**Kick-off: firefighting quadcopter with a water tank**

County fire services are tendering for a battery quadcopter that carries water to small fires no engine can reach: roofs, slopes and field edges. We expect to build 300 a year. The buyer tests every figure below at acceptance.

**Flight**
- 55 kg of water.
- 48 kg ready to fly, with battery but without water.
- The flying permit stops at 95 kg at take-off. The two figures above add up to more, so the permit comes first. Tell me how much water is left.
- 66.6 V nominal, to suit the stations' chargers, and 13.5 kW in loaded hover.
- At least 10 minutes of loaded hover.
- Full thrust at least twice the take-off weight, for gusts near a fire.

**Water**
- At least 12 L/min, aimed ahead of the craft and below it.
- Filled from above with an ordinary hose. The tank must come out for cleaning.

**Transport and handling**
- Packed, it fits a vehicle bay of 1.3 × 1.1 × 1.0 m.
- Two people in gloves make it ready without tools. No hand force may exceed 120 N.
- No motor may start while anything that carries a rotor is unlocked.
- The battery is changed in the field without tools.

**Environment**
- Rain and hose spray (IPX5), in air up to 40 °C.
- Landings at 2 g and full take-off mass on rough ground, with sideways drift. Assume a friction of 0.5.
- It flies in smoke and at night, so it needs lights, a pilot's camera and obstacle sensing on all four sides.

**Our shop**
We build farm drones and have a good machine shop. We have no composite lay-up and no qualified aluminium welder, so plan around both.

# The design

## What 95 kg leaves for water

I budget 30 kg for the craft and 18 kg for a 65 Ah pack, 48 kg in all. That would leave 47 kg for water. My piece-by-piece estimate is higher, 53.9 kg, which leaves 41 kg. So the tank gets a bead at 40 L.

The load cases follow:

- **Hover:** 95 × 9.81 / 4 = 233 N per rotor.
- **Full thrust:** 540 N per rotor, which is 4 × 540 / 932 = 2.3 times the weight.
- **Landing at 2 g:** 466 N up and 233 N sideways per leg.

## Choices that set the layout

| Choice | Taken | Rejected, and why |
|---|---|---|
| Rotor | 56 inch: ideal hover power 233^1.5 / √(2 × 1.225 × 1.59) = 1.80 kW | 48 inch: 2.10 kW, 17% more from the same pack |
| Arms | Fold on tilted pins | Upright pins: front and rear arms would meet beside the rail. Removable arms: power and signal plugs to join at every call-out |
| Arm tube | Carbon, 50 × 46 mm, 0.35 kg | 6061 of the same size: 302 mm² × 772 mm × 2.7 g/cm³ = 0.63 kg |
| Tank | One, dropped between the rails | Two on the flanks: they would stand where the arms fold |
| Frame | Bonded and bolted | Welded: we have no welder for it |

The rotor centres stand 1550 mm apart across and 1710 mm along, so neighbouring discs clear each other by 128 mm at least.

## Water in the middle, battery at the tail

Two 30 × 56 mm rails run between two end frames. A basket hangs near each end, which leaves 413 mm for the tank. The tank is 404 mm long and holds 49 L. A taller one could hold 55 L, but the permit forbids flying it full.

A ledge on each flank rests on a 244 mm seat along the rail, and four M6 screws hold the tank down. Water leaves through a strainer, two diaphragm pumps of 8 L/min each, a flow meter and two 3 mm jets on the front crossbar. The jets' holders lean 30° forward, so the aim moves 0.58 m ahead for each metre down; hung plumb, they would wet only the ground under the craft.

The pack stands in the rear basket, under two straps. Two handles share its 177 N between two people, 89 N each; a single one would go 57 N over the limit of 120. Two pins find a socket that floats 2 mm each way. The pack's roof stays 3 mm above that socket, so the contacts carry no weight. The price is balance: by estimate the rear rotors lift 240 N each at the fill mark.

## Driving a 56 inch rotor

Each rotor sits directly on an outrunner rated at 17 N·m, with a peak of 35 N·m. A gearbox would allow a smaller motor but add wear and oil. Loaded hover takes about 17.8 N·m at the rear, slightly over the rating. Torque grows with thrust, so 540 N would need 17.8 × 540 / 240 = 40 N·m. The peak of 35 N·m gives about 470 N, which is just twice the weight.

Two 6003 bearings carry the shaft. The lift passes through the lower one: 540 N, and 100 N from the preload spring, against a static rating of 3.25 kN. Sixteen vanes in the bell cap draw cooling air up through the stator.

At the root's sleeve the tube carries 540 N × 684 mm = 369 N·m. With Z = 3480 mm³ that is 106 MPa, before the small holes near by. A hole can treble that, and the tube's order states no strength yet; it must.

## Arms that pass each other

The front pins lean 22.5° and the rear pins 13°. Front arms swing back and down, rear arms forward and up. Folded, the front tubes lie about 270 mm below the rails' height at their motors, and the rear ones about 155 mm above it. Clips on the rails hold the tubes.

Each root turns in a fork on a hardened 10 mm pin, between acetal washers that leave 0.2 mm of play. Four M8 screws, each drawn to 20 kN, hold the fork. The worst sees about 12 kN by estimate.

## Keeping a rear hinge shut

Thrust tries to open the rear hinges: 540 N × 0.782 m × sin 13° = 95 N·m. The rotor's torque adds up to 34 N·m, and the arm's weight takes a little off, so about 120 N·m remains.

An eye bolt and an eccentric cam pull the joint shut through disc springs: 3 kN × 65 mm = 195 N·m, a factor of 1.6. A plain toggle without springs would lose its force as the seat wears.

The cam passes centre by 10°, and a sprung catch hooks the lever. A Hall switch in the tube sees the lever's magnet, and the flight controller refuses to arm without it.

## Legs for a drifting landing

Each skid is one hoop of 28.6 × 1.2 mm tube, with Z = 678 mm³. Taking a leg alone, drift at the ground gives 233 N × 469 mm and the splay gives 466 N × 73 mm. Together that is 143 N·m, or 211 MPa. T6 tube yields at 240 MPa and annealed tube at 55. The bends need soft tube, so the hoop is heat-treated after bending.

## Materials and processes at 300 a year

| Pieces | Material | Process, and what it asks |
|---|---|---|
| Rails, motor mounts | 6061-T6 | Own extrusions: one constant section |
| End frames, forks, roots, hubs, leg mounts | 6061-T6 | Milled: rounded pocket corners; slanted frame holes drilled in a jig |
| Latch levers | 7075-T6 | Milled, anodised black |
| Hinge and latch pins, cam seats | Stainless 420 | Hardened; the pins are turned and ground |
| Shafts, retainers, blade sleeves | Stainless 303 | Turned |
| Skids, crossbars | 6061-T6 tube | Bent and treated; sawn |
| Baskets | 5052-H32 | Laser-cut, folded; corners riveted |
| Clamps, clips, feet | PA6-GF30 | Moulded, with draft |
| Nose and tail shells | ASA | Moulded: 2.5 mm walls |
| Tank | HDPE | Rotomoulded: large radii; bosses and necks spin-welded |
| Tank seats | PVC | Extruded |
| Motor guards | Skinned foam | Moulded |

Carbon tubes, blades, stators, magnet rings, speed controllers, pack, pumps and sensors are bought.

## Leads through hinge and rail

Each motor's power and signal leads run inside its tube, laid in waves that give the 50 mm folding draws out. Front power leads pass through ducts in the rails. They may bring a duct near 100 °C, so the ducts are polycarbonate for 120 °C and the leads have silicone insulation. Split grommets and foam gaskets close the electronics bays, and the trays before them drain.

The flight controller has two supplies of its own. Nothing that keeps the craft flying hangs on the pumps' converter.

## Building and servicing

1. Bond rails and end frames; bolt on forks, shells and baskets.
2. Build each arm with its motor aside, hang it, then set its latch.
3. Fit legs and lights, draw in the leads, and close the covers.
4. Lower in the tank, then fit blades and pack.

The tank lifts out after four of the rail bands, the four screws behind them, one plug and its hoses. The pack needs only its straps undone.

## Check against the brief

| Target | Verdict |
|---|---|
| 55 kg of water | Missed: the tank holds 49 L and takes off with 40 L |
| 48 kg without water | Missed by estimate: 53.9 kg; to be weighed. 5.9 kg must come off the craft, not the pack: with 44 Ah that would carry 260 × 44 / 65 = 176 A, and hover would still take 213 A |
| 95 kg at take-off | To be tested: 93.9 kg at the 40 L mark by estimate, a margin of only 1.1 kg |
| 66.6 V | Met: 18 cells |
| 13.5 kW in hover | Missed by estimate: 235 A × 66.6 V = 15.7 kW. At 48 kg plus 40 L it would still be 15.7 × (88 / 93.9)^1.5 = 14.2 kW: will the buyer accept that, or 36 L for 13.3 kW, if a measured hover bears that out? Air at 40 °C takes √(313 / 288) = 1.04 times the power, 13.8 kW at 36 L, so ask at which temperature the limit counts |
| 10 min of hover | To be tested: 65 Ah / 235 A = 17 min to empty |
| Thrust twice the weight | Missed by estimate: about 2.0 with all four motors at peak torque, but level flight ends at the rear pair's 470 / 240 = 1.96. With 5.9 kg off the craft it is 470 / 226 = 2.08, to be tested |
| 12 L/min | To be tested: the pumps are rated at 16 L/min together |
| Water aimed ahead and below | Met: both jets lean 30° forward of straight down |
| Filled from above; tank comes out | Met: 82 mm opening on top; four screws hold the tank |
| Packed size | Met: about 1.1 × 0.9 × 0.9 m, in 1.3 × 1.1 × 1.0 m |
| No tools, 120 N | To be tested: the pack's two handles take 177 / 2 = 89 N each, which leaves 2 × 31 = 62 N for the pull that frees its pins from the socket; that pull, and about 90 N at the latch, are to be measured. An arm's clip holds 140 N, but under 40 N at the motor frees it. Lifting the whole craft misses the limit: 53.9 × 9.81 / 4 = 132 N on each of four hands. The pack must come out first, which leaves 88 N |
| No start while unlocked | Missed: a switch sees each shut lever, but nothing sees its catch. Each catch needs a switch of its own, without which no motor starts. Its place has to be worked out: the catch's tail sinks 10 mm toward the tube as it opens, so a switch in the tube would see the open catch, and take a lost one for shut |
| Battery change without tools | Met: two hook-and-loop straps, two handles and plug-in pins |
| 2 g landing | On four legs, to be tested: 211 of 240 MPa. Where rough ground leaves only two, missed by the same sum: 422 MPa. Either hoop and crossbars are shown to share enough of it, or the tube must be thicker |
| IPX5, 40 °C | To be tested |
| Lights, camera, sensing on four sides | Met: two floodlights, a nose camera, four obstacle radars |

The weak spots are mass and the rear motors, which hover at the mark slightly over their rated torque. Taking 5.9 kg off the craft, evenly front and rear, helps both: each rear rotor lifts 14 N less and needs 17.8 × 226 / 240 = 16.8 N·m. That is barely under the rated 17, so the motors' heat must still be tested. Filling more than a litre past the mark breaks the permit and overloads the motors further, and only the bead and the crew prevent it. The tank must be made so low that it is brim-full at the mark. The permit would let a 48 kg craft take 47 L, but its rear motors would then need 17.8 × 243 / 240 = 18.0 N·m. The pack's own switch, or lifting the pack out, is the only physical isolation.

## Too heavy, and catches that nothing watches

The model that follows lacks three changes: 5.9 kg off the craft, the lower tank and the catches' switches. Which pieces can give up the 5.9 kg has still to be worked out. All three hold up its release, and the lower tank's height waits for the measured hover and the buyer's answer. The legs' strength on rough ground must be settled before release too.

design.py (build123d, millimetres) builds the pieces and their assembly, and ends with product, the parts list, where each made piece names the folder of its shop programs. Its other words: bodies: what moves as one, the first standing still; joins: how the copies of a body hold; joints: a tree, each at 0 in the pose drawn; stops: copies that meet at the end of a range; followers: pushed along until they touch; springs: their two ends; cables: drawn only; order: each copy with the way it comes from, and how far; show: about six seconds of the product at work; bends: pressed aside as the other moves; carries: the load of its use; yearly: how many are made in a year; spec: the ratings, loads, sizes and flows of such a product; drives: what moves each axis; tools: tool points with their payload; balances: it walks, flies, swims or balances. Part 1 of 5:

FILE: design.py
"""Firefighting quadcopter. The nose points to -y and the craft's left side is +x."""

from collections import namedtuple
from functools import cache
from math import atan2, cos, degrees, hypot, radians, sin, sqrt, tan

from build123d import *


INCH = 25.4
SIDES = (1, -1)
PIPE_D = 9.728  # R1/8
PITCH = {3: 0.5, 4: 0.7, 5: 0.8, 6: 1, 8: 1.25, PIPE_D: 0.907}  # ISO metric coarse, and the pipe thread
CLEAR = {3: 3.4, 4: 4.5, 5: 5.5, 6: 6.6, 8: 9}  # ISO 273 medium
PILOT = {2.9: 2.3, 3.5: 2.8, 4.2: 3.3}  # for thread-forming screws
DRAFT = 1

# Frame
ARM_Z = 565
RAIL_X, RAIL_W, RAIL_H, RAIL_T, RAIL_END = 157, 30, 56, 2, 290
RAIL_IN, RAIL_OUT = RAIL_X - RAIL_W / 2, RAIL_X + RAIL_W / 2
RAIL_LOW, RAIL_TOP = ARM_Z - RAIL_H / 2, ARM_Z + RAIL_H / 2
BEAM_IN, BEAM_OUT, BEAM_WEB, GUSSET = 330, 357, 3, 28
BEAM_POCKET, BEAM_FLOOR, BEAM_POCKET_R = 224, 8, 7
ARM_WAY_X, FEED_WAY_X, WAY_D = 74, 37, 25
BEAM_WAYS = {-1: (ARM_WAY_X, -ARM_WAY_X, 0), 1: (ARM_WAY_X, -ARM_WAY_X, FEED_WAY_X, -FEED_WAY_X)}
SPIGOT_L, SPIGOT_PLAY, SPIGOT_POCKET = 50, 0.25, 12  # bonded with epoxy, whose gap takes up the extrusion's tolerance
SPIGOT_CORE = (9, 26, 44)  # above the leg's screw the pocket goes deeper: its middle, height and depth
DUCT, DUCT_END = (16, 25, 0.8), 196  # keeps the leads in the rail off the screws' points, and stands the heat of a front motor's pair
TAPE_W, TAPE_T = 19, 0.8  # foam tape holds each duct, and gives as polycarbonate and aluminium grow apart
DUCT_X = RAIL_T + TAPE_T + DUCT[0] / 2  # from the rail's inner face
RAIL_BOLTS, RAIL_BOLT_UP = (257, 279), 8
RAIL_WAY_Y, RAIL_WAY_D, SENSOR_WAY_D, LEAD_WAY_D, FLOOR_WAY_D = 218, 27, 12, 7, 16
GROMMET = 3  # a way's hole is so much wider than its bore
# Split grommets close round each lead that enters the nose or the tail: across, up and diameter
POWER_D, FEED_D, SIGNAL_D, SENSOR_D, PHASE_D, CAMERA_LEAD_D = 5.5, 5, 4, 2.5, 6.5, 3
ARM_SEAL = [(4, -4, POWER_D), (-4, -4, POWER_D), (0, 2.5, SIGNAL_D), (0, 8.5, SENSOR_D)]
FEED_SEAL = [*ARM_SEAL[:2], (4, 4.5, FEED_D), (-4, 4.5, FEED_D)]
NOSE_SEAL = [(7, 0, SENSOR_D), (-7, 0, SENSOR_D), (0, -6, SIGNAL_D), (0, 7, FEED_D)]
FLOOR_SEAL = {-1: [(3, 0, FEED_D), (-5, 0, SENSOR_D), (-2, 4.5, SENSOR_D), (-2, -4.5, SENSOR_D)], 1: [(-3, 0, SENSOR_D), (3, 0, SENSOR_D)]}
TUB_SCREWS_X, TUB_SCREW_Y, TUB_SEAT = (-78, -30, 30, 78), 343, 3
TUB_SLEEVE = (4.2, 5.2, 7.8, 0.8)  # bore, outside, flange and its thickness: the screw clamps the sleeve, not the plastic
DECK_SCREW_Y, DECK_TAB = 299, (24, 15, 0.91)

# Arm hinge: X along the arm, Y toward the side it folds to, Z along the pin
HINGE_X, HINGE_Y, ARM_ANGLE, ARM_L = 176, 352, 40, 782
ROLL = {-1: -22.5, 1: 13}  # front arms fold down, rear arms up
FOLD = {-1: 120, 1: 123}
PIN_Y, PIN_D, FIT = 23, 10, 0.03
FORK_BACK, BUTT_X, FORK_W = -34, -16, 56
FORK_SCREW = (16, 15)  # four M8 10.9 on hardened washers, drawn to 20 kN; full thrust pulls 12 kN at the one beside the pin
CHEEK_IN, CHEEK_OUT, CHEEK_R, CHEEK_FROM, CHEEK_LEAD = 25, 33, 11.5, -5, 1
FORK_PILOT, FORK_WAY, FORK_SINK, FORK_SEAT = 4, 20, 9.8, 17
TONGUE, KNUCKLE_R, ROOT_WAY = 24, 10.5, 30
ROOT_WAY_Y = PIN_Y - KNUCKLE_R - ROOT_WAY / 2  # the cable way leaves the pin as much wall as the knuckle does
TONGUE_POCKET, TONGUE_POCKET_AT, ROOT_CORE = (24, 28, 6), (1, -5), (44, 6)  # the core lies behind the tube's end
ROOT_BUSH = (24, 12)  # bore and length
THRUST_D, THRUST_T, THRUST_SINK = 18, 1.5, 0.6  # a washer slides into a groove on each face of the tongue, whose round end lines it up with the pin
BARREL_X, BARREL_D, RIB_X, RIB_W, SLEEVE_D, SLEEVE_X = 18, 60, 71, 28, 56, 98
ROOT_SLOTS, ROOT_SLOT_Z, ROOT_SLOT = (27, 41, 55), (-14, 0, 14), (11, 5, 3)
TUBE_D, TUBE_BORE, TUBE_FROM, TUBE_PAST, TUBE_BOLT_X = 50, 46, 30, 20, 84

# Latch: an eye bolt pulls the lever's cam into a hardened seat on the root's rib through a stack of disc springs, with 3 kN when shut and 3.2 at dead centre.
# That holds 195 N m about the pin, and full thrust opens a rear hinge with 121. The nut is set with the lever open, until the handle takes 90 N.
LATCH_Y, EAR_R, EAR_W, STUD_SLOT, ROOM_Y = -42, 7.5, 23, 8.5, -31
STUD_D, STUD_L, STUD_THREAD, EYE_D, EYE_W = 6, 120, 18, 14, 7  # DIN 444 B
SLOT_FLOOR = LATCH_Y + 4.1  # the stud's spacer lies on it while the cam shuts
TRUNNION_D, TRUNNION_FLAT, LEVER_BUSH = 12, 4, (14, 6)  # the lever turns on two PTFE-lined bushes
WEAR_T, WEAR_LIP, WEAR_DOWEL, WEAR_DOWEL_AT = 2, 3.42, (3, 6), (-9, 9)  # the lip keeps the cam on its seat until the springs are slack
STACK_D, STACK_FREE, STACK_L, STACK_SOLID = 12.5, 19, 18, 17.5  # DIN 2093 A 12.5, five sets of five
CAM_R, CAM_THROW, CAM_PAST = 10.5, 4, 10
HANDLE_L, HANDLE_Y, HANDLE_NECK, HANDLE_TIP = 84, (-4, 1), (52, 66), 12  # a finger has 16 mm between handle and tube
CAM_X, CAM_Y = CAM_THROW * cos(radians(CAM_PAST)), CAM_THROW * sin(radians(CAM_PAST))
LEVER_X = RIB_X + WEAR_T + CAM_R + CAM_X
LEVER_SLOT, LEVER_REACH = 15, 41  # room for the springs and the nut
SWITCH_X, SWITCH_D, SWITCH_L = 134, 6, 8  # in the tube, under the magnet of the shut lever
LEVER_OPEN, STUD_OPEN, PARK = 90, {-1: 16.7, 1: 47.9}, 10

# Safety catch: a sprung rocker on the tube hooks over the shut lever's tip. X along the arm from its pin, Z out from the tube
CATCH_Z, CATCH_BITE, CATCH_PLAY, CATCH_OPEN, CATCH_TAIL, CATCH_T = 7.5, 3, 0.6, 18, 32, 7.94
CATCH_BASE, CATCH_W, CATCH_FLOOR, CATCH_PIN = (-8, 42), 16, 2.5, (3, 16)
CATCH_RIVET, CATCH_RIVETS_X = (3, 4.7), (7, 37)  # blind rivets
CATCH_SPRING, CATCH_SPRING_X, CATCH_SPRING_Z = (5, 0.5, 15), 16, (1, 13)  # outside, wire and free length

# Motor pod: X along the arm, Z up from the tube's axis, origin under the shaft
MOUNT_FROM, MOUNT_TO, MOUNT_R, MOUNT_BORE = -122, 30, 28, 50.1
DECK_W, DECK_LOW, DECK_TOP, MOUNT_WEB = 82, 26.5, 32, 24
SLIT, LUG_W, LUG_LOW, LUG_GAP, CLAMP_Z, CLAMP_X = 2, 16, -39, (-95, -28), -32.5, (-115, -102, -18, 10)
DECK_WAIST = (-76, LUG_GAP[1], 12)  # between controller and motor only a strap is left, under the phase leads
MOTOR_SCREW, POD_WAY_X, POD_WAY_D = (15, 35), -100, 25
DOWEL_X, DOWEL = -30, (5, 12)  # through deck and tube: it sets the rotor upright, and the motor covers it
BULLET, BULLET_Y = (9.5, 16), 5.2  # one plug a pole, so slim that it passes every cable way
CARRIER_PILOT, PILOT_SINK, CARRIER_D, CARRIER_FLANGE, CARRIER_NECK = 40, 2.5, 88, 39, 56
CARRIER_W = 42  # the flange is cut back to two ears for its screws
BEARING_D, SHAFT_D, BEARING_W, BEARING_Z, INNER_RING = 35, 17, 10, (43, 66), 22.8  # 6003-2RS with C3 clearance
PRELOAD = (34.6, 30, 2)  # a wave spring under the upper outer ring, which floats
CARRIER_TOP = BEARING_Z[1] + BEARING_W
STATOR_D, STATOR_BORE, STATOR_Z, STATOR_H, SLOTS, POLES = 138, 50, 49.5, 25, 36, 42
KEY, KEY_Z, KEY_SEAT = (5, 5, 14), 58, 3  # DIN 6885 A: it takes the stator's torque beside the glue
BELL_D, BELL_BORE, BELL_LOW, BELL_SEAM, BELL_TOP, BELL_T = 148, 144, 42, 80, 88, 3
BELL_SHRINK = 0.09  # the magnet ring is shrunk onto the cap, with retaining compound
VENTS, VENT_R, VENT_L, VENT_W, VENT_FLOOR, BELL_BEVEL = 16, 69, 21, 6.5, 81, (9, 6.5)
VANE_IN, VANE_OUT, VANE_T = 34, 68.8, 2  # a vane between each two vents makes the cap a fan, which draws 10 L/s through the stator in hover
FLANGE_D, FLANGE_T, SHAFT_PILOT, HUB_SCREW = 41, 8, 20, (11.5, 10)
RETAINER_T = 3
HUB_L, HUB_W, HUB_H, HUB_FLOOR, HUB_BULGE, POST_IN, POST_OUT = 118, 34, 13, 10, 42, 19, 26.8
BLADE_X, LUG_R, LUG_T, LUG_L, SLEEVE_OD, WASHER_T = 42, 15, 12, 17, 12, 1
PLATE_W, PLATE_T, PLATE_RIM, PLATE_RIB, PLATE_WAIST, HUB_SINK, PLATE_SINK = 30, 5, 3.5, 20, 32, 3, 2
WAVE_SPRING, SPRING_SINK = (24, 13, 0.8), 0.5  # under each blade: it takes up the stack's tolerance, and gives 0.6 N m of friction
BLADE_GAP = LUG_T + 2 * WASHER_T + WAVE_SPRING[2] - SPRING_SINK
PLATE_Z = BELL_TOP + HUB_H + BLADE_GAP
BLADE_Z = PLATE_Z - WASHER_T - LUG_T / 2
ESC_X, ESC_L, ESC_W, ESC_H, ESC_BEVEL, ESC_ROOM, ESC_SCREW_Y = -105, 52, 104, 25, 11, 13, 36
FINS, FIN_PITCH, FIN_GAP, FIN_DEPTH = 10, 6, 3.6, 8
ESC_NOTCH = (9, 6)
ESC_SIDE_SCREW = (16, 7)
GUARD_PLAN = [(86, 24), (62, 63), (24, 81), (-28, 81), (-76, 53), (-120, 49)]
GUARD_LOW, GUARD_KNEE, GUARD_WIDEST, GUARD_TOP, CHIN_LOW, GUARD_R = -32, -6, 19, 39, -46, 40
GUARD_DUCTS = [[(-9, 20), (-9, 51), (-35, 51), (-62, 36), (-62, 20)], [(9, 20), (29, 20), (29, 47), (21, 51), (9, 51)]]  # cooling air rises beside the mount: their mouths below
NOSE_DUCT = [(38, -20), (60, -13), (60, 13), (38, 20)]
GUARD_PAD = [(GUARD_LOW, -116, -98, 46), (GUARD_KNEE, -117, -93, 51), (3, -115, -97, 48)]  # over the rear clamp: height, both ends and half width
GUARD_SHOULDER = (5, 50)  # its screws seat on their shoulders, not on the foam
GUARD_SCREW_Z, GUARD_SCREW_Y = 21, MOUNT_WEB + GUARD_SHOULDER[1]
# Blade, 56 x 20 inch: distance from the pivot, leading and trailing edge across, their heights, thickness, and thickness of the edges
BLADE = [(LUG_L, LUG_R, -LUG_R, 0, 0, LUG_T, LUG_T), (45, 24, -27, 3.5, -5.5, 12, 5), (80, 31, -47, 9, -12, 11, 1.8), (125, 34, -60, 11, -18, 10, 1),
         (180, 34, -57, 12, -16, 9.3, 1), (240, 32, -51, 11, -12, 8.6, 1), (305, 29, -45, 8, -10, 7.8, 1), (370, 27, -40, 5, -9, 7.1, 1),
         (435, 26, -36, 2, -9, 6.5, 1), (500, 24, -34, -2, -11, 5.8, 1), (560, 21, -32, -7, -14, 5, 1), (610, 14, -30, -13, -18, 4, 1),
         (645, 3, -28, -18, -22, 3, 1), (668, -11, -25, -23, -25, 2.2, 1)]
CAMBER, PEAK_THRUST = 0.07, 540  # 230 N at 1550 rpm, and the peak at 2400
AZIMUTH = (126, 66, 125, 56)

# Arm clips, tank seats and small fittings on the rails
CLIP_Y, CLIP_T, CLIP_WALL, CLIP_BASE, CLIP_SCREW = {-1: -235, 1: 188}, 18, 3, 44, 16
CLIP_BORE, CLIP_GUIDE, CLIP_REACH = TUBE_D + 2, 25.6, 23.5  # the bore's play takes up the hinge's tolerances
CLIP_PAD, CLIP_PAD_AT = (13, 10, 4.9), (14, 27)  # the tube squeezes past it by 3 mm; it holds about 140 N, and a folded front arm pulls with 50
CLIP_CORE = {-1: (8, -9), 1: (8, 12)}  # how far the long and the short jaw are cored out
CLIP_FLUTES, CLIP_FLUTE = (8, 27, 46), (16, 4, 1.2)
CLIP_AIM = {-1: -14, 1: 8.5}  # the mouth faces the way that the arm comes in
BANDS_Y, BAND_W, BAND_T = (-166, -72, 72), 14, 3.4
SEAT_L, SEAT_OUT, SEAT_LIP, SEAT_PAD = 244, 3, 1.2, 4  # each seat carries a whole ledge right into its root, and lines the rail where the flank leans on it
TANK_BOLTS_Y, TANK_BOLT_Z = BANDS_Y[1:], -19  # through the rail's inner wall and the seat into a boss on the tank's flank; a band covers the way in
GUIDE_L, GUIDE_W, GUIDE_H, GUIDE_SCREWS = 46, 26, 11, ((12, 5.5), (12, -5.5))
GUIDES = ((141, -188, 0), (RAIL_X, 146, 90))
HOSE_GUIDES_Y, HOSE_D, HOSE_DROP, HOSE_TAB = (-150, -118), 12, 12, 12
SENSOR_W, SENSOR_H, SENSOR_SCREW, SENSOR_SEAT, LENS_D, SIDE_SENSOR_Y = 52, 28, 19, 14, 13, -32

# Landing gear
LEG_D, LEG_WALL, BEND_R, BAR_D, BAR_WALL = 1.125 * INCH, 1.2, 60, 0.75 * INCH, 1.2
LEG_X, LEG_Y, RAKE, SPLAY = 161, {-1: 390, 1: 338}, {-1: 7.5, 1: 18.5}, 10.4
LEG_TOP, LEG_BOLT_Z, KNEE_Z, SKID_Z, ARCH_Z, ARCH_Y, HEEL_Y = 509, 492, 450, 52, 160, 110, 255
LEG_SCREWS_Y, FOOT_FROM, FOOT_TO, FOOT_T, MOUNT_W = (266, 299), 254, 310, 10, 20
SOCKET_D, SOCKET_BORE, SOCKET_LOW, SOCKET_TOP = 36, 28.7, 469, {-1: 514, 1: 527}
SOCKET_LEAD, LEG_LEAD = 1.5, 0.5  # chamfers that find the skid's ends; the hoop springs 1 mm under 15 N
BAR_Z, COLLAR_Z, TEE_TILT, TEE_L, TEE_SEAT, TEE_MOUTH, TEE_BOLT = 292, 340, 10, 44, 19.5, 40, 31
CLAMP_T, CLAMP_GAP, CLAMP_EAR, CAP_L = 3.5, 0.5, 22, 26
CLAMP_GRIP = 0.06  # a collar's bore under its tube
FEET_Y, FOOT_L, SOLE, PAD_T = (-356, -292, 292, 356), 30, 42, 10
FOOT_PAD = (FOOT_L, FOOT_L + 4, 4)
STAND_OFF, SADDLE_L, SADDLE_EAR, UNIT_SCREW = 21, 20, 16.5, (10, 21)
LAMP_X, NOZZLE_X, NOZZLE_REACH, REAR_SENSOR_X, RADAR_X = 139, 88, 65, -20, 34
HOLDER_W, HOLDER_H, JET_LEAN = 26, 30, 30  # the jets aim forward and down, and stand so far out that their hoses reach them in one easy bend

# Baskets and pack
BASKET_Y, BASKET_L, BASKET_LOW, BASKET_T, BASKET_R = {-1: -303, 1: 256}, 146, 385, 1.52, 2
BASKET_END, BASKET_SIDE, BASKET_TAB, BASKET_SLOT = 105, 145, 200, 28
FLANGE_Y, FLANGE_LOW, FLANGE_GAP, RIVET, RIVET_Y, RIVETS_Z = 56, 8, 0.06, (3, 3.1), 62.5, (22, 92)  # the end walls wrap round the corners and brace the sides
PACK_W, PACK_L, PACK_H, PACK_CORNER, PACK_SHOULDER, PACK_NECK = 240, 140, 290, 40, 213, 190
PACK_HEAD, PACK_GRIP_X, STRAP_X, STRAP_W = (70, 142, 32), 42, 71, 25  # the head overhangs the tail, so the pack seats one way only
PACK_PLAY, GUIDE_Z, GUIDE_WALL, GUIDE_LIP = 0.5, (541, 584, 598), 3, (13, 8)  # the guides hold the pack's corners above its centre of mass
GUIDE_FACE, GUIDE_Y = PACK_W / 2 + PACK_PLAY, (BASKET_Y[1] - PACK_L / 2 - PACK_PLAY - GUIDE_WALL, 296)
PACK_STOP = (90, 17, 3)
BOX_X, BOX_Z, BOX_SCREW_X, METER_SCREW_X = 48, 467, 24, 24
HARNESS_Y, HARNESS_D, HARNESS_Z = -46, 20, (-44, 16)  # the tank's three leads end in one plug under the front basket

# Tank: outlines in plan (x, y), from the side (y, z) and from the front (x, z)
TANK_WALL, TANK_R, TANK_LOW, TANK_TOP, TANK_SHOULDER = 3, 16, 228, 746, RAIL_TOP + SEAT_PAD
TANK_PLAN = [(102, -226), (136, -115), (136, 92), (98, 178)]
TANK_SIDE = [(-226, 335), (-165, 262), (0, TANK_LOW), (152, TANK_LOW), (178, 330), (178, 700), (105, TANK_TOP), (-130, TANK_TOP), (-200, 722), (-226, 688)]
TANK_FRONT = [(88, TANK_LOW), (136, 300), (136, 712), (114, TANK_TOP)]
SADDLE_PLAN = [(110, -150), (171, -82), (171, 106), (100, 150)]
SADDLE_FRONT = [(171, TANK_SHOULDER), (171, 706), (112, 738)]
TERRACES = [(137, 304, 62), (138, 326, 48)]  # raised panels on the flanks: face, lower edge and rear corner
BELT = (-104, 92, 526)  # behind the rail the upper panel widens and carries the bosses: both ends and lower edge
BELT_X = TERRACES[-1][0]
FILL_Z, FILL_MARK = 650, (90, 4, 0.7)  # a bead on the right flank marks 40 L, at which the craft stays under its greatest 95 kg
MOUNT_BOSS, BOSS_FLANGE, BOSS_DEPTH, INSERT = 14, (26, RAIL_IN - SEAT_LIP - BELT_X), 12, (7, 10)  # four blind bosses, spin-welded into the flanks
CHANNEL_W, CHANNEL_Z = 44, 725
FILLER_X, FILLER_Y, FILLER_Z, FILLER_HOLE = 84, 22, 747, 90
BOSS_D, BOSS_LOW, BOSS_FLANK, TANK_BLEND = 117, 706, 25, 8
NECK_D, NECK_H, NECK_PITCH, NECK_THREAD, SPOUT_D = 104, 28, 4, (10, 24), 97  # the cap comes off in three turns
CAP_THREAD, FOAM_T, FOAM_SET = (-19, -7.5), 3, 2.1
CAP_D, CAP_SKIRT, CAP_LUGS = 122, 110, 4
VENT_D = 5  # lets in the 16 L/min that the pumps draw, at 3 mbar
SUMP_Y, SUMP_HOLE, SUMP_FLANGE, SUMP_T, SUMP_D, SUMP_H, SUMP_BORE = 55, 50, 90, 10, 60, 30, 42
SUMP_PITCH, SEAL_T, SEAL_SET, UNION_D = 3, 2, 1.6, 70  # a union nut holds the cup, so that its ports face the pumps
CUP_D, CUP_RIM, WELL_D, WELL, PORT_Z = 50, (56, 5), 30, 27, -21
BRACKET_T, BRACKET_R, PUMP_Y, PUMP_X, PUMP_W, PUMP_SCREW, PUMP_HEAD = 2.28, 40, 80, 26, 50, 15, 76
PUMP_PORT, PUMP_LEAN = 42, 35
PORT_D, PORT_DEPTH = 17, 12  # push-in ports for 12 x 8 hose

# Shells: half outlines (x, distance from the middle), from the tip to the beam
SHELL_T, TUB_LOW, CREASE_Z, SEAM_Z, GASKET_T, GASKET_SET = 2.5, 522, 562, 585, 2, 1.4
BAY_Y, BAY_DRAFT, BAY_GRIP, DRAIN_X = 357.6, 0.55, 6.4, 54  # a wall behind the beam shuts each bay, and the tray before it drains
TUB_PLAN = {-1: [(46, 560), (79, 557), (140, 522), (148, 454), (179, 429), (93, 357), (93, 333)],
            1: [(46, 462), (108, 455), (150, 406), (92, 357), (92, 333)]}
TUB_RAKE = {-1: [28, 28, 26, 14, 8, 1, 1, 1], 1: [18, 18, 14, 1, 1, 1]}
COVER_PLAN = {-1: [*TUB_PLAN[-1][:5], (174, 400), (172, 291), (142, 291), (134, 304)],
              1: [*TUB_PLAN[1][:3], (166, 390), (152, 345), (120, 331)]}
COVER_TOP = {-1: 602, 1: 605}
COVER_SCREWS = {-1: [(158, 429), (96, 530)], 1: [(131, 408), (86, 447)]}
BRIM_PLAN, BRIM_Z = [(46, 560), (79, 557), (113, 537.5), (112, 440), (117, 400), (136, 386), (132, 307)], 614
HUMP_PLAN = [(46, 559), (81, 555), (100, 430), (104, 330)]
HUMP_SIDE = [(559, 617), (470, 648), (377, 658), (350, 613)]
HOOD_SCREWS = [(0, 548), (106, 533), (-106, 533), (104, 402), (-104, 402)]
HOOD_SCREWS += [(x, 318) for x in (-80, 0, 80)]  # behind the hump, they press the hood's back edge on its gasket
BEAM_SCREW = (0, 343)  # draws each cover down on its beam, and so on the bay wall's gasket; in the nose it passes through the hood too
HOOD_BOSSES = [BEAM_SCREW, *HOOD_SCREWS]
HATCH_PLAN = [(70, 530), (90, 440), (90, 370)]
POST_X, POST_Y, POST_D, POST_BORE, POST_TOP = 137, 418, 37, 31, 655
TOWER_PLAN, TOWER_TOP, TOWER_SLOT_X = [(42, 352), (46, 335), (91, 335), (91, 359), (116, 400), (96, 440)], 633, 66
BOARD_Z, BOARD_T, BOARD_CORNER = 537, 1.6, 4
BOARD_Y, BOARD_SIZE, BOARD_SCREW = {-1: 394, 1: 400}, {-1: (150, 56), 1: (160, 66)}, 5
AVIONICS_Y, AVIONICS_SIZE, AVIONICS_T = 474, (170, 76), 1.52
MODULE, MODULE_AT = (36, 12, 16), (20, -31.5)
MOTOR_SOCKETS_X, MOTOR_SOCKET_Y = (-37, -66, 66, 37), 4
JACK_H = 6
POST_SCREWS = [(31, -28), (-31, -28), (0, -3)]  # they steady the board round its posts
SOCKET_POLE, POLE_HOLE = 5.5, 4.6
SIGNAL_JACKS = {"switch 1": (67, 4), "motor 1": (67, -9), "right radar": (51, -9), "trunk": (0, -9), "left radar": (-51, -9), "motor 4": (-67, -9), "switch 4": (-67, 4),
                "converter": (-54, 20), "front radar": (-39, 20), "flow meter": (-25, 20), "level switch": (-12, 20), "controller": (12, 20)}
POWER_JACKS = {"switch 2": (-69, 17), "motor 2": (-56, 19), "trunk": (-38, 26), "right module": (-14, 26), "left module": (14, 26), "converter": (33, 27), "motor 3": (56, 19), "switch 3": (69, 17),
               "rear radar": (46, 28), "height radar": (60, 28)}
FLOOR_WAY = {-1: (-104, 424), 1: (96, 398)}
BREATHER_AT, BREATHER_D = {-1: (56, 505), 1: (-96, 398)}, 12  # a membrane in each floor evens the pressure, and is the barometer's static port
EYE, EYE_STOP = 12.4, 6.4  # every screw inside a gasket has an eye of it round its stop, and no pilot opens into a bay
WHIP_X, WHIP_Y, STUB_Y, STUB_Z, SMA_D, SMA = 121, 462, 490, 573, 6.5, (INCH / 4, 0.706)  # SMA bulkheads, 1/4-36
CAMERA_WAY = (56, 521)
CAMERA_DOWN, CAMERA_ALONG, CAMERA_OUT, CAMERA_D, CAMERA_BACK, CAMERA_W = 25, 30, 27, 52, 16, 57
BEZEL_T, BEZEL_SCREW = 3, (38, 38)
POST_AT, BUS_D, BUS_H, BUS_STUD, BUS_HOLE_D = (15, 380), 18, 24, 10, 10.2  # two posts on the power board take the braids from the pack's socket
# The socket floats on the tail cover, 2 mm each way, and the pack's roof stays 3 mm above it: the contacts carry no weight
SOCKET, SOCKET_PIN, SOCKET_TOP_Z, SOCKET_FLOAT, SOCKET_ROOF = (18, 21), 10, 662, 2, 3
SOCKET_FLANGE, SOCKET_BODY, SOCKET_GASKET, PEG_X, PEG_D = (108, 44, 4), (52, 24, 9), (70, 40), 44, 8
BRAID_END, BRAID_BOW = (20, 24, 3.5), 420
SOCKET_Z = TOWER_TOP + FOAM_SET

# Motors 1 to 4, clockwise from the nose: side and end
CORNERS = ((-1, -1), (-1, 1), (1, 1), (1, -1))
UP, DOWN = (0, 0, 1), (0, 0, -1)
BASE = (Align.CENTER, Align.CENTER, Align.MIN)

# A hole from `at` along `along`. tap: depth of its thread; end: "point" or "flat" if it is blind
Bore = namedtuple("Bore", "at along d depth tap end ream", defaults=(0, None, False))


def rod(at, along, d, length):
    return Solid.make_cylinder(d / 2, length, Plane(at, z_dir=along))


def lead_in(at, along, d, size):
    """What a 45 degree chamfer takes from the mouth of a bore."""
    return Solid.make_cone(d / 2 + size, d / 2 - 0.1, size + 0.1, Plane(at, z_dir=along))


def tap_drill(d):
    return round(d - PITCH[d], 1)


def hole_shape(hole):
    at, way = Vector(hole.at), Vector(hole.along).normalized()
    d = tap_drill(hole.d) if hole.tap and hole.end else hole.d
    shape = rod(at, way, d, hole.depth)
    if hole.tap and hole.end:
        shape += rod(at, way, hole.d, hole.tap)
    if hole.end == "point":
        shape += Solid.make_cone(d / 2, 0, d / 2 / tan(radians(59)), Plane(at + way * hole.depth, z_dir=way))
    return shape


def drill(holes):
    for hole in holes:
        add(hole_shape(hole), mode=Mode.SUBTRACT)


def tapped(at, along, d, thread):
    return Bore(at, along, d, thread + 4 * PITCH[d], thread, "point")


def placed(place, hole):
    return hole._replace(at=tuple(spot(place, hole.at)), along=tuple(spot(place, hole.along) - place.position))


def spot(place, point=(0, 0, 0)):
    return (place * Pos(*point)).position


def facing(at, way):
    """The place of a screw or nut that bears at `at` with its head toward `way`."""
    return Plane(at, z_dir=way).location


def both(half):
    """A whole outline from its half on the plus side of the first coordinate."""
    return [*half, *((-a, b) for a, b in reversed(half))]


def inset(points, by):
    """The outline with each edge moved in: by one size, or one for each edge from the closing edge on."""
    by = by if isinstance(by, list) else [by] * len(points)
    turn = 1 if sum(a[0] * b[1] - a[1] * b[0] for a, b in zip(points[-1:] + points, points)) > 0 else -1
    lines = []
    for a, b, step in zip(points[-1:] + points, points, by):
        length = hypot(b[0] - a[0], b[1] - a[1])
        nx, ny = turn * (a[1] - b[1]) / length, turn * (b[0] - a[0]) / length
        lines.append((nx, ny, nx * a[0] + ny * a[1] + step))
    return [((c * q - b * r) / (a * q - b * p), (a * r - c * p) / (a * q - b * p)) for (a, b, c), (p, q, r) in zip(lines, lines[1:] + lines)]


def faceted(*levels):
    """A body with flat faces through outlines at rising heights: (z, points), ..."""
    rings = [[Vector(x, y, z) for x, y in points] for z, points in levels]
    walls = [[a[k - 1], a[k], b[k], b[k - 1]] for a, b in zip(rings, rings[1:]) for k in range(len(a))]
    return Solid(Shell([Face(Wire.make_polygon(ring)) for ring in (rings[0], *walls, rings[-1])])).fix()


def lean(height, angle=DRAFT):
    return abs(height) * tan(radians(angle))


def tapered(points, z0, z1, angle=DRAFT):
    """An outline at z0 that narrows toward z1."""
    return faceted((z0, points), (z1, inset(points, lean(z1 - z0, angle))))


def rectangle(x0, x1, y0, y1):
    return [(x0, y0), (x1, y0), (x1, y1), (x0, y1)]


def cone(at, d, height, angle=DRAFT):
    """A drafted boss or core from `at`, up or down."""
    return Solid.make_cone(d / 2, d / 2 - lean(height, angle), abs(height), Plane(at, z_dir=(0, 0, height)))


def outline(points, mode=Mode.ADD):
    clockwise = sum(a[0] * b[1] - a[1] * b[0] for a, b in zip(points[-1:] + points, points)) < 0
    return Polygon(*(points[::-1] if clockwise else points), align=None, mode=mode)


def turned(profile):
    """A body of revolution about Z from its half section, (radius, z), ..."""
    with BuildPart() as part:
        with BuildSketch(Plane.XZ):
            outline(profile)
        revolve(axis=Axis.Z)
    return part.part


def ring(outer, bore, height):
    with BuildPart() as part:
        Cylinder(outer / 2, height, align=BASE)
        Hole(bore / 2)
    return part.part


def near(shapes, *points):
    return [min(shapes, key=lambda s: (Vector(*tuple(s)[:2]) - Vector(*p)).length) for p in points]


def heading(side, end):
    return degrees(atan2(end * sin(radians(ARM_ANGLE)), side * cos(radians(ARM_ANGLE))))


def arm_place(side, end):
    return Pos(side * HINGE_X, end * HINGE_Y, ARM_Z) * Rot(0, 0, heading(side, end))


def hinge_place(side, end, roll):
    """Fork and root are turned over on two corners, so that all four arms share them."""
    return arm_place(side, end) * Rot(180 - roll if side == end else roll, 0, 0)


def end_place(end):
    """What belongs to the nose or the tail is drawn at +y; the nose's pieces are turned round."""
    return Rot(0, 0, 90 - 90 * end)


def folded_arm(end):
    """A point on the left arm's axis, and its direction, when it lies in its clip."""
    hinge = hinge_place(1, end, ROLL[end]) * Pos(0, PIN_Y) * Rot(0, 0, FOLD[end]) * Pos(0, -PIN_Y)
    return hinge.position, spot(hinge, (1, 0, 0)) - hinge.position


def leg_point(side, end, z):
    drop = KNEE_Z - z
    return Vector(side * (LEG_X + lean(drop, SPLAY)), end * (LEG_Y[end] + lean(drop, RAKE[end])), z)


def skid_path(side):
    def half(end):
        return [Vector(side * LEG_X, end * LEG_Y[end], LEG_TOP), leg_point(side, end, KNEE_Z), leg_point(side, end, SKID_Z),
                Vector(leg_point(side, end, SKID_Z).X, end * HEEL_Y, SKID_Z), Vector(leg_point(side, end, ARCH_Z).X, end * ARCH_Y, ARCH_Z)]
    return half(-1) + half(1)[::-1]


# ---------------------------------------------------------------- frame and hinges

FORK_SCREWS = [(a * FORK_SCREW[0], b * FORK_SCREW[1]) for a in SIDES for b in SIDES]
SENSOR_SCREWS = [(a * SENSOR_SCREW, b * SENSOR_SCREW) for a in SIDES for b in SIDES]


def clip_place(side, end):
    """On the rail's outer face, square to the folded arm as seen from the side."""
    at, way = folded_arm(end)
    centre = at + way * ((CLIP_Y[end] - at.Y) / way.Y)
    slope = way.Z / way.Y
    foot = Vector(side * RAIL_OUT, centre.Y + (centre.Z - ARM_Z) * slope, ARM_Z)
    return Plane(foot, x_dir=(side, 0, 0), z_dir=(0, -side, -side * slope)).location


def clip_centre(end):
    at, way = folded_arm(end)
    centre = spot(clip_place(1, end).inverse(), at + way * ((CLIP_Y[end] - at.Y) / way.Y))
    return round(centre.X, 2), round(centre.Y, 2)


def guide_places(side):
    return [Pos(side * x, y, RAIL_TOP) * Rot(0, 0, turn if turn else 90 - 90 * side) for x, y, turn in GUIDES]


def rail_holes(side):
    """In the rail's own coordinates: the middle of its section at the middle of its length."""
    out, inward, wall = side * RAIL_W / 2, (-side, 0, 0), RAIL_T + 1
    home = Pos(-side * RAIL_X, 0, -ARM_Z)
    holes = [Bore((out, end * y, RAIL_BOLT_UP), inward, CLEAR[5], RAIL_W) for end in SIDES for y in RAIL_BOLTS]
    holes += [Bore((side * (LEG_X - RAIL_X), end * LEG_SCREWS_Y[0], -RAIL_H / 2), UP, CLEAR[6], wall) for end in SIDES]
    holes += [Bore((-out, end * RAIL_WAY_Y, 0), (side, 0, 0), RAIL_WAY_D + GROMMET, wall) for end in SIDES]
    holes += [placed(home * clip_place(side, end), Bore((0, 0, a * CLIP_SCREW), (-1, 0, 0), PILOT[4.2], wall)) for end in SIDES for a in SIDES]
    holes += [Bore((out, y, 0), inward, PILOT[3.5], wall) for y in BANDS_Y]
    holes += [Bore((a * out, y, TANK_BOLT_Z), (-a * side, 0, 0), d, wall) for y in TANK_BOLTS_Y for a, d in ((1, 11), (-1, CLEAR[6]))]
    holes += [Bore((out, SIDE_SENSOR_Y + y, z), inward, PILOT[2.9], wall) for y, z in SENSOR_SCREWS]
    holes += [Bore((out, SIDE_SENSOR_Y, 0), inward, SENSOR_WAY_D + GROMMET, wall)]
    holes += [placed(home * at, Bore((x, y, 0), DOWN, PILOT[3.5], wall)) for at in guide_places(side) for x, y in GUIDE_SCREWS]
    holes += [Bore((0, y + HOSE_TAB, -RAIL_H / 2), UP, PILOT[3.5], wall) for y in HOSE_GUIDES_Y]
    return holes


def rail_section():
    with BuildSketch() as section:
        RectangleRounded(RAIL_W, RAIL_H, RAIL_T)
        RectangleRounded(RAIL_W - 2 * RAIL_T, RAIL_H - 2 * RAIL_T, 0.6, mode=Mode.SUBTRACT)
    return section.sketch


def make_rail(side):
    with BuildPart() as part:
        with BuildSketch(Plane.XZ):
            add(rail_section())
        extrude(amount=RAIL_END, both=True)
        drill(rail_holes(side))
    return part.part


def make_left_rail():
    return make_rail(1)


def make_right_rail():
    return make_rail(-1)


def frame_holes(end):
    """In the end frame's own coordinates: drawn at +y, with the arms' height at z = 0."""
    top = [Bore((side * RAIL_X, DECK_SCREW_Y, RAIL_H / 2), DOWN, 4, 13, 10, "point") for side in SIDES if end < 0]
    top += [Bore((*BEAM_SCREW, RAIL_H / 2), DOWN, PILOT[2.9], BEAM_WEB)]
    below = [Bore((x, TUB_SCREW_Y, -RAIL_H / 2), UP, 4, BEAM_FLOOR, tap=BEAM_FLOOR) for x in TUB_SCREWS_X]
    below += [tapped((side * LEG_X, y, -RAIL_H / 2 + (RAIL_T + SPIGOT_PLAY) * (y < RAIL_END)), UP, 6, 12) for side in SIDES for y in LEG_SCREWS_Y]
    jig = [Bore((side * (RAIL_OUT - RAIL_T), y, RAIL_BOLT_UP), (-side, 0, 0), CLEAR[5], RAIL_W - 2 * RAIL_T) for side in SIDES for y in RAIL_BOLTS]
    for side in SIDES:
        face, back = Pos(0, 0, -ARM_Z) * hinge_place(side, 1, ROLL[end]) * Pos(FORK_BACK, 0), (-1, 0, 0)
        jig += [placed(face, Bore((0, 0, 0), back, WAY_D, 30, ream=True))]
        jig += [placed(face, Bore((0, y, z), back, 8, 20, 17.5, "point")) for y, z in FORK_SCREWS]
    return top, below, jig


def make_end_frame(end):
    face = spot(arm_place(1, 1), (FORK_BACK, 0, 0))
    slant = tan(radians(ARM_ANGLE))
    gusset = [(RAIL_IN - GUSSET * slant, BEAM_IN), (RAIL_IN, BEAM_IN - GUSSET)]
    plan = [*gusset, (RAIL_IN, RAIL_END), (RAIL_OUT, RAIL_END), (RAIL_OUT, face.Y - (RAIL_OUT - face.X) / slant), (face.X - (BEAM_OUT - face.Y) * slant, BEAM_OUT)]
    wall = RAIL_T + SPIGOT_PLAY
    with BuildPart() as part:
        with BuildSketch() as sketch:
            outline(both(plan))
            fillet(near(sketch.vertices(), *both(gusset)), 10)
        extrude(amount=RAIL_H / 2, both=True)
        with BuildSketch(Plane.XZ.offset(-RAIL_END)):
            with Locations((RAIL_X, 0), (-RAIL_X, 0)):
                RectangleRounded(RAIL_W - 2 * wall, RAIL_H - 2 * wall, 1)
        extrude(amount=SPIGOT_L)
        chamfer(part.edges().group_by(Axis.Y)[0], 0.5)
        with BuildSketch(Plane.XZ.offset(SPIGOT_L - RAIL_END)):
            with Locations((RAIL_X, 0), (-RAIL_X, 0)):
                RectangleRounded(RAIL_W - 2 * wall - 6, RAIL_H - 2 * wall - 6, BEAM_POCKET_R)
        extrude(amount=-SPIGOT_POCKET, mode=Mode.SUBTRACT)
        with BuildSketch(Plane.XZ.offset(SPIGOT_L - RAIL_END)):
            with Locations((RAIL_X, SPIGOT_CORE[0]), (-RAIL_X, SPIGOT_CORE[0])):
                RectangleRounded(RAIL_W - 2 * wall - 7, SPIGOT_CORE[1], BEAM_POCKET_R)
        extrude(amount=-SPIGOT_CORE[2], mode=Mode.SUBTRACT)
        with BuildSketch(Plane.XZ.offset(-BEAM_IN)):
            with Locations((0, (BEAM_FLOOR - BEAM_WEB) / 2)):
                RectangleRounded(BEAM_POCKET, RAIL_H - BEAM_FLOOR - BEAM_WEB, BEAM_POCKET_R)
        extrude(amount=BEAM_IN - BEAM_OUT + BEAM_WEB, mode=Mode.SUBTRACT)
        drill(Bore((x, BEAM_IN, 0), (0, 1, 0), WAY_D + GROMMET, BEAM_OUT - BEAM_IN) for x in BEAM_WAYS[end])
        for holes in frame_holes(end):
            drill(holes)
    return part.part


def make_front_frame():
    return make_end_frame(-1)


def make_rear_frame():
    return make_end_frame(1)


FORK_PIN_HOLES = [Bore((0, PIN_Y, CHEEK_OUT), DOWN, PIN_D, 2 * CHEEK_OUT, ream=True), Bore((0, LATCH_Y, EAR_W / 2), DOWN, STUD_D, EAR_W, ream=True)]
FORK_FACE_HOLES = [Bore((BUTT_X, 0, 0), (-1, 0, 0), FORK_WAY, BUTT_X - FORK_BACK + FORK_PILOT),
                   *(Bore((BUTT_X, y, z), (-1, 0, 0), FORK_SEAT, FORK_SINK, end="flat") for y, z in FORK_SCREWS),
                   *(Bore((BUTT_X - FORK_SINK, y, z), (-1, 0, 0), CLEAR[8], BUTT_X - FORK_BACK - FORK_SINK) for y, z in FORK_SCREWS)]
EYE_FLOOR = -EYE_D / 2 - 0.5

def make_fork():
    half, back = FORK_W / 2, PIN_Y + CHEEK_R
    with BuildPart() as part:
        with BuildSketch(Plane.YZ.offset(FORK_BACK)) as section:
            outline([(-half, -half), (CHEEK_FROM - 12, -half), (CHEEK_FROM, -CHEEK_OUT), (back + 1, -CHEEK_OUT), (back + 1, CHEEK_OUT), (CHEEK_FROM, CHEEK_OUT),
                     (CHEEK_FROM - 12, half), (-half, half), (-half, EAR_W / 2), (LATCH_Y - 10, EAR_W / 2), (LATCH_Y - 10, -EAR_W / 2), (-half, -EAR_W / 2)])
            fillet(near(section.vertices(), (-half, half), (-half, -half)), 8)
            fillet(near(section.vertices(), (-half, EAR_W / 2), (-half, -EAR_W / 2)), 6.5)
        extrude(amount=CHEEK_R - FORK_BACK)
        with BuildSketch() as plan:
            outline([(FORK_BACK, -half), (BUTT_X - 6, -half - 11), (-3, LATCH_Y - EAR_R), (EAR_R, LATCH_Y - EAR_R), (EAR_R, LATCH_Y + EAR_R), (BUTT_X + 5, LATCH_Y + EAR_R),
                     (BUTT_X + 5, CHEEK_FROM), (CHEEK_R, PIN_Y - 12), (CHEEK_R, back), (-3, back), (BUTT_X, half), (FORK_BACK, half)])
            fillet(near(plan.vertices(), (EAR_R, LATCH_Y - EAR_R), (EAR_R, LATCH_Y + EAR_R)), EAR_R - 0.5)
            fillet(near(plan.vertices(), (CHEEK_R, back), (CHEEK_R, PIN_Y - 12)), CHEEK_R)
            fillet(near(plan.vertices(), (BUTT_X, half)), 10)
        extrude(amount=CHEEK_OUT, both=True, mode=Mode.INTERSECT)
        with BuildSketch(Plane.YZ.offset(BUTT_X)):
            outline(rectangle(ROOM_Y, FORK_W, -CHEEK_IN, CHEEK_IN))
            outline(rectangle(ROOM_Y, CHEEK_FROM, -CHEEK_OUT, CHEEK_OUT))
        extrude(amount=FORK_W, mode=Mode.SUBTRACT)
        with BuildSketch(Plane.XZ):
            outline([(CHEEK_R - CHEEK_LEAD, CHEEK_IN), (CHEEK_R - CHEEK_LEAD, -CHEEK_IN), (CHEEK_R + 1, -CHEEK_IN - CHEEK_LEAD - 1), (CHEEK_R + 1, CHEEK_IN + CHEEK_LEAD + 1)])
        extrude(amount=-FORK_W, mode=Mode.SUBTRACT)
        with Locations((EYE_FLOOR, LATCH_Y, 0)):
            Box(FORK_W, 4 * EAR_R, STUD_SLOT, align=(Align.MIN, Align.CENTER, Align.CENTER), mode=Mode.SUBTRACT)
        add(rod((FORK_BACK, 0, 0), (-1, 0, 0), WAY_D - 0.05, FORK_PILOT))
        chamfer(part.edges().group_by(Axis.X)[0], 0.5)
        drill(FORK_FACE_HOLES + FORK_PIN_HOLES)
    return part.part


ROOT_PIN_HOLE = Bore((0, PIN_Y, TONGUE - THRUST_SINK), DOWN, PIN_D, 2 * (TONGUE - THRUST_SINK), ream=True)
ROOT_BOLT_HOLES = [Bore((TUBE_BOLT_X, 0, a * SLEEVE_D / 2), (0, 0, -a), CLEAR[4], 8) for a in SIDES]
ROOT_DOWEL_HOLES = [Bore((RIB_X, LATCH_Y - WEAR_DOWEL_AT[0], a * WEAR_DOWEL_AT[1]), (-1, 0, 0), WEAR_DOWEL[0] + 0.1, WEAR_DOWEL[1] - WEAR_T + 0.5, end="point") for a in SIDES]


def make_arm_root():
    web, rib = PIN_Y + KNUCKLE_R, LATCH_Y - EAR_R
    with BuildPart() as part:
        with BuildSketch(Plane.YZ.offset(BARREL_X)) as section:
            Circle(BARREL_D / 2)
            outline(rectangle(0, web, -TONGUE, TONGUE))
            outline(rectangle(rib, 0, -RIB_W / 2, RIB_W / 2))
            fillet([v for v in section.vertices() if abs(hypot(v.X, v.Y) - BARREL_D / 2) < 0.01 and abs(v.Y) > 1], 10)
        extrude(amount=RIB_X - BARREL_X)
        with BuildSketch():
            outline([(BARREL_X, ROOM_Y), (RIB_X - 14, rib), (BARREL_X, rib)])
        extrude(amount=BARREL_D, both=True, mode=Mode.SUBTRACT)
        with Locations((BARREL_X, SLOT_FLOOR, 0)):
            Box(RIB_X, BARREL_D, STUD_SLOT, align=(Align.MIN, Align.MAX, Align.CENTER), mode=Mode.SUBTRACT)
        with BuildSketch() as plan:
            outline([(BUTT_X, -TONGUE), (BARREL_X, -TONGUE), (BARREL_X, web), (-8.4, web), (BUTT_X, PIN_Y - 18)])
            fillet(near(plan.vertices(), (-8.4, web)), KNUCKLE_R)
        extrude(amount=TONGUE, both=True)
        add(rod((RIB_X, 0, 0), (1, 0, 0), SLEEVE_D, SLEEVE_X - RIB_X))
        drill([Bore((SLEEVE_X, 0, 0), (-1, 0, 0), TUBE_D + 0.2, SLEEVE_X - TUBE_FROM), Bore((BUTT_X, ROOT_WAY_Y, 0), (1, 0, 0), ROOT_WAY, TUBE_FROM - BUTT_X)])
        drill([Bore((TUBE_FROM, 0, 0), (-1, 0, 0), *ROOT_CORE)])
        chamfer(part.edges().group_by(Axis.X)[-1], 0.5)
        with BuildSketch(Plane.XY.offset(TONGUE - TONGUE_POCKET[2]), Plane.XY.offset(-TONGUE)):
            with Locations(TONGUE_POCKET_AT):
                RectangleRounded(*TONGUE_POCKET[:2], 5)
        extrude(amount=TONGUE_POCKET[2], mode=Mode.SUBTRACT)
        with BuildSketch(Plane.XY.offset(TONGUE - THRUST_SINK), Plane.XY.offset(-TONGUE)):
            with Locations((0, PIN_Y + THRUST_D / 2)):
                SlotCenterToCenter(THRUST_D, THRUST_D, rotation=90)
        extrude(amount=THRUST_SINK, mode=Mode.SUBTRACT)
        with BuildSketch(Plane.XZ.offset(-web)):
            with Locations(*((x, z) for x in ROOT_SLOTS for z in ROOT_SLOT_Z)):
                SlotOverall(*ROOT_SLOT[:2])
        extrude(amount=ROOT_SLOT[2], mode=Mode.SUBTRACT)
        drill([ROOT_PIN_HOLE, *ROOT_BOLT_HOLES, *ROOT_DOWEL_HOLES])
    return part.part


def pin_profile(d, grip):
    """A solid pin with its head on z = 0, from the head to the tip; its circlip lies just behind `grip`."""
    r, (groove, width), tip = (d - FIT) / 2, CIRCLIP[d][:2], -grip - 4
    return [(0, 2), (d / 2 + 1.5, 2), (d / 2 + 2, 1.5), (d / 2 + 2, 0), (r, 0), (r, -grip), (groove / 2, -grip), (groove / 2, -grip - width), (r, -grip - width), (r, tip + 0.8), (r - 0.8, tip), (0, tip)]


CIRCLIP = {6: (4, 0.75, 0.7, 9), 10: (8, 1.05, 1, 16)}  # DIN 6799: groove, its width, the clip's thickness and outside
HINGE_PIN, LONG_PIN = (PIN_D, 2 * CHEEK_OUT + 0.2), (STUD_D, EAR_W + 0.2)


def make_hinge_pin():
    return turned(pin_profile(*HINGE_PIN))


def make_long_latch_pin():
    return turned(pin_profile(*LONG_PIN))


def make_hinge_washer():
    return ring(THRUST_D - 0.3, PIN_D + 0.3, THRUST_T)


TRUNNION = [(0, RIB_W / 2), (TRUNNION_D / 2 - 0.6, RIB_W / 2), ((TRUNNION_D - FIT) / 2, RIB_W / 2 - 0.6)]
TRUNNION += [(r, -z) for r, z in reversed(TRUNNION)]
TRUNNION_HOLE = Bore((TRUNNION_FLAT, 0, 0), (-1, 0, 0), STUD_D + 0.2, TRUNNION_FLAT + TRUNNION_D / 2)


def make_short_latch_pin():
    """It slides on the stud, and the springs bear on its flat."""
    with BuildPart() as part:
        add(turned(TRUNNION))
        with Locations((TRUNNION_FLAT, 0)):
            Box(TRUNNION_D, TRUNNION_D, LEVER_SLOT, align=(Align.MIN, Align.CENTER, Align.CENTER), mode=Mode.SUBTRACT)
        drill([TRUNNION_HOLE])
    return part.part


STUD_TUBE = (7.94, 0.9, round(LEVER_X - (TRUNNION_D + EYE_D) / 2 - STACK_FREE + STACK_L, 1))  # 5/16 inch tube


def make_latch_spacer():
    """Keeps the open lever at the stud's end."""
    d, wall, length = STUD_TUBE
    return ring(d, d - 2 * wall, length)


WEAR_HOLES = [Bore((WEAR_DOWEL_AT[0], a * WEAR_DOWEL_AT[1], WEAR_T), DOWN, WEAR_DOWEL[0] + 0.1, WEAR_T) for a in SIDES]
WEAR_IN, HOLLOW_R = LATCH_Y + SLEEVE_D / 2 + 0.5, CAM_R + 0.1


def latch_plate_plan():
    with BuildSketch() as plan:
        outline(rectangle(WEAR_IN, EAR_R, -RIB_W / 2, RIB_W / 2))
        with Locations((EAR_R, 0)):
            SlotOverall(2 * EAR_R + STUD_SLOT + 3, STUD_SLOT, mode=Mode.SUBTRACT)
        fillet([v for v in plan.vertices() if not WEAR_IN + 0.1 < v.X < EAR_R - 0.1], 1)
    return plan.sketch


def make_latch_plate():
    """The cam's seat: a flat that runs into a hollow of the cam's own radius. X points away from the barrel, from the stud's line."""
    with BuildPart() as part:
        extrude(latch_plate_plan(), WEAR_LIP)
        with BuildSketch(Plane.XZ):
            outline(rectangle(WEAR_IN, CAM_Y, WEAR_T, HOLLOW_R))
            with Locations((CAM_Y, WEAR_T + HOLLOW_R)):
                Circle(HOLLOW_R)
        extrude(amount=RIB_W, both=True, mode=Mode.SUBTRACT)
        drill(WEAR_HOLES)
    return part.part


LEVER_REST = Vector(SWITCH_X - LEVER_X, -LATCH_Y - TUBE_D / 2)
LEVER_HOLES = [Bore((0, 0, RIB_W / 2), DOWN, LEVER_BUSH[0], RIB_W, ream=True), Bore(tuple(LEVER_REST), (0, -1, 0), 6.1, 3.2, end="flat")]


def lever_plan():
    """About the short pin. The cam's centre lies CAM_PAST degrees beyond the stud's line, so that the springs keep it shut; its heel then rests on the tube."""
    (outer, inner), (heel, tube, _), back = HANDLE_Y, LEVER_REST, -CAM_Y - CAM_R
    knees = [(LEVER_REACH, back), (HANDLE_NECK[1], outer), (heel + 6, inner)]
    with BuildSketch() as plan:
        with Locations((-CAM_X, -CAM_Y)):
            Circle(CAM_R)
        outline([(-CAM_X, back), *knees[:2], (HANDLE_L, outer), (HANDLE_L, inner), knees[2], (heel + 5, tube), (heel - 5, tube), (22, CAM_R - CAM_Y), (-CAM_X, CAM_R - CAM_Y)])
        fillet(near(plan.vertices(), *knees, (22, CAM_R - CAM_Y)), 6.5)
    return plan.sketch


def make_latch_lever():
    (shoulder, neck), half, tip = HANDLE_NECK, RIB_W / 2, HANDLE_TIP / 2
    with BuildPart() as part:
        extrude(lever_plan(), half, both=True)
        with BuildSketch(Plane.XZ) as side:
            outline([(-15, half), (shoulder, half), (neck, tip + 2), (HANDLE_L, tip), (HANDLE_L, -tip), (neck, -tip - 2), (shoulder, -half), (-15, -half)])
            fillet([v for v in side.vertices() if 0 < v.X < HANDLE_L], 8)
            with Locations((STUD_TUBE[0] / 2 - LEVER_REACH, 0)):  # the opened lever stops on the spacer
                RectangleRounded(2 * LEVER_REACH, LEVER_SLOT, 3.3, mode=Mode.SUBTRACT)
        extrude(amount=20, both=True, mode=Mode.INTERSECT)
        with BuildSketch(Plane.XZ.offset(LEVER_SLOT / 2)):
            RectangleRounded(2 * LEVER_REACH, LEVER_SLOT, 3.3)
        extrude(amount=-RIB_W, mode=Mode.SUBTRACT)
        drill(LEVER_HOLES)
    return part.part


CATCH = Plane((LEVER_X + HANDLE_L - CATCH_BITE, -TUBE_D / 2, 0), x_dir=(1, 0, 0), z_dir=(0, -1, 0)).location
CATCH_SEAT = CATCH_SPRING[0] + 0.6
CATCH_RIVET_HOLES = [Bore((x, 0, CATCH_FLOOR), DOWN, CATCH_RIVET[0] + 0.2, CATCH_RIVET[1] + 1) for x in CATCH_RIVETS_X]
CATCH_PIN_HOLE = Bore((0, CATCH_W / 2, CATCH_Z), (0, -1, 0), CATCH_PIN[0] - 0.05, CATCH_W)
PAWL_HOLES = [Bore((0, 0, CATCH_T), DOWN, CATCH_PIN[0] + 0.1, CATCH_T), Bore((CATCH_SPRING_X, CATCH_SPRING_Z[1] - CATCH_Z - 3, CATCH_T / 2), (0, 1, 0), CATCH_SEAT, 3, end="flat")]


def catch_saddle():
    return rod((-2 * TUBE_D, 0, -TUBE_D / 2), (1, 0, 0), TUBE_D, 4 * TUBE_D)


def make_catch_base(drilled=True):
    gap, low = CATCH_T / 2 + 0.2, -2
    with BuildPart() as part:
        with BuildSketch(Plane.XY.offset(low)):
            with Locations((sum(CATCH_BASE) / 2, 0)):
                RectangleRounded(CATCH_BASE[1] - CATCH_BASE[0], CATCH_W, 2)
        extrude(amount=CATCH_FLOOR - low, taper=DRAFT)
        for a in SIDES:
            add(faceted((CATCH_FLOOR, rectangle(-6, 8, a * gap, a * (gap + 3.5))), (CATCH_Z + 4.5, rectangle(-3, 3, a * (gap + 0.15), a * (gap + 3.35)))))
        add(catch_saddle(), mode=Mode.SUBTRACT)
        add(cone((CATCH_SPRING_X, 0, CATCH_SPRING_Z[0]), CATCH_SEAT, CATCH_FLOOR, -DRAFT), mode=Mode.SUBTRACT)
        if drilled:
            drill([*CATCH_RIVET_HOLES, CATCH_PIN_HOLE])
    return part.part
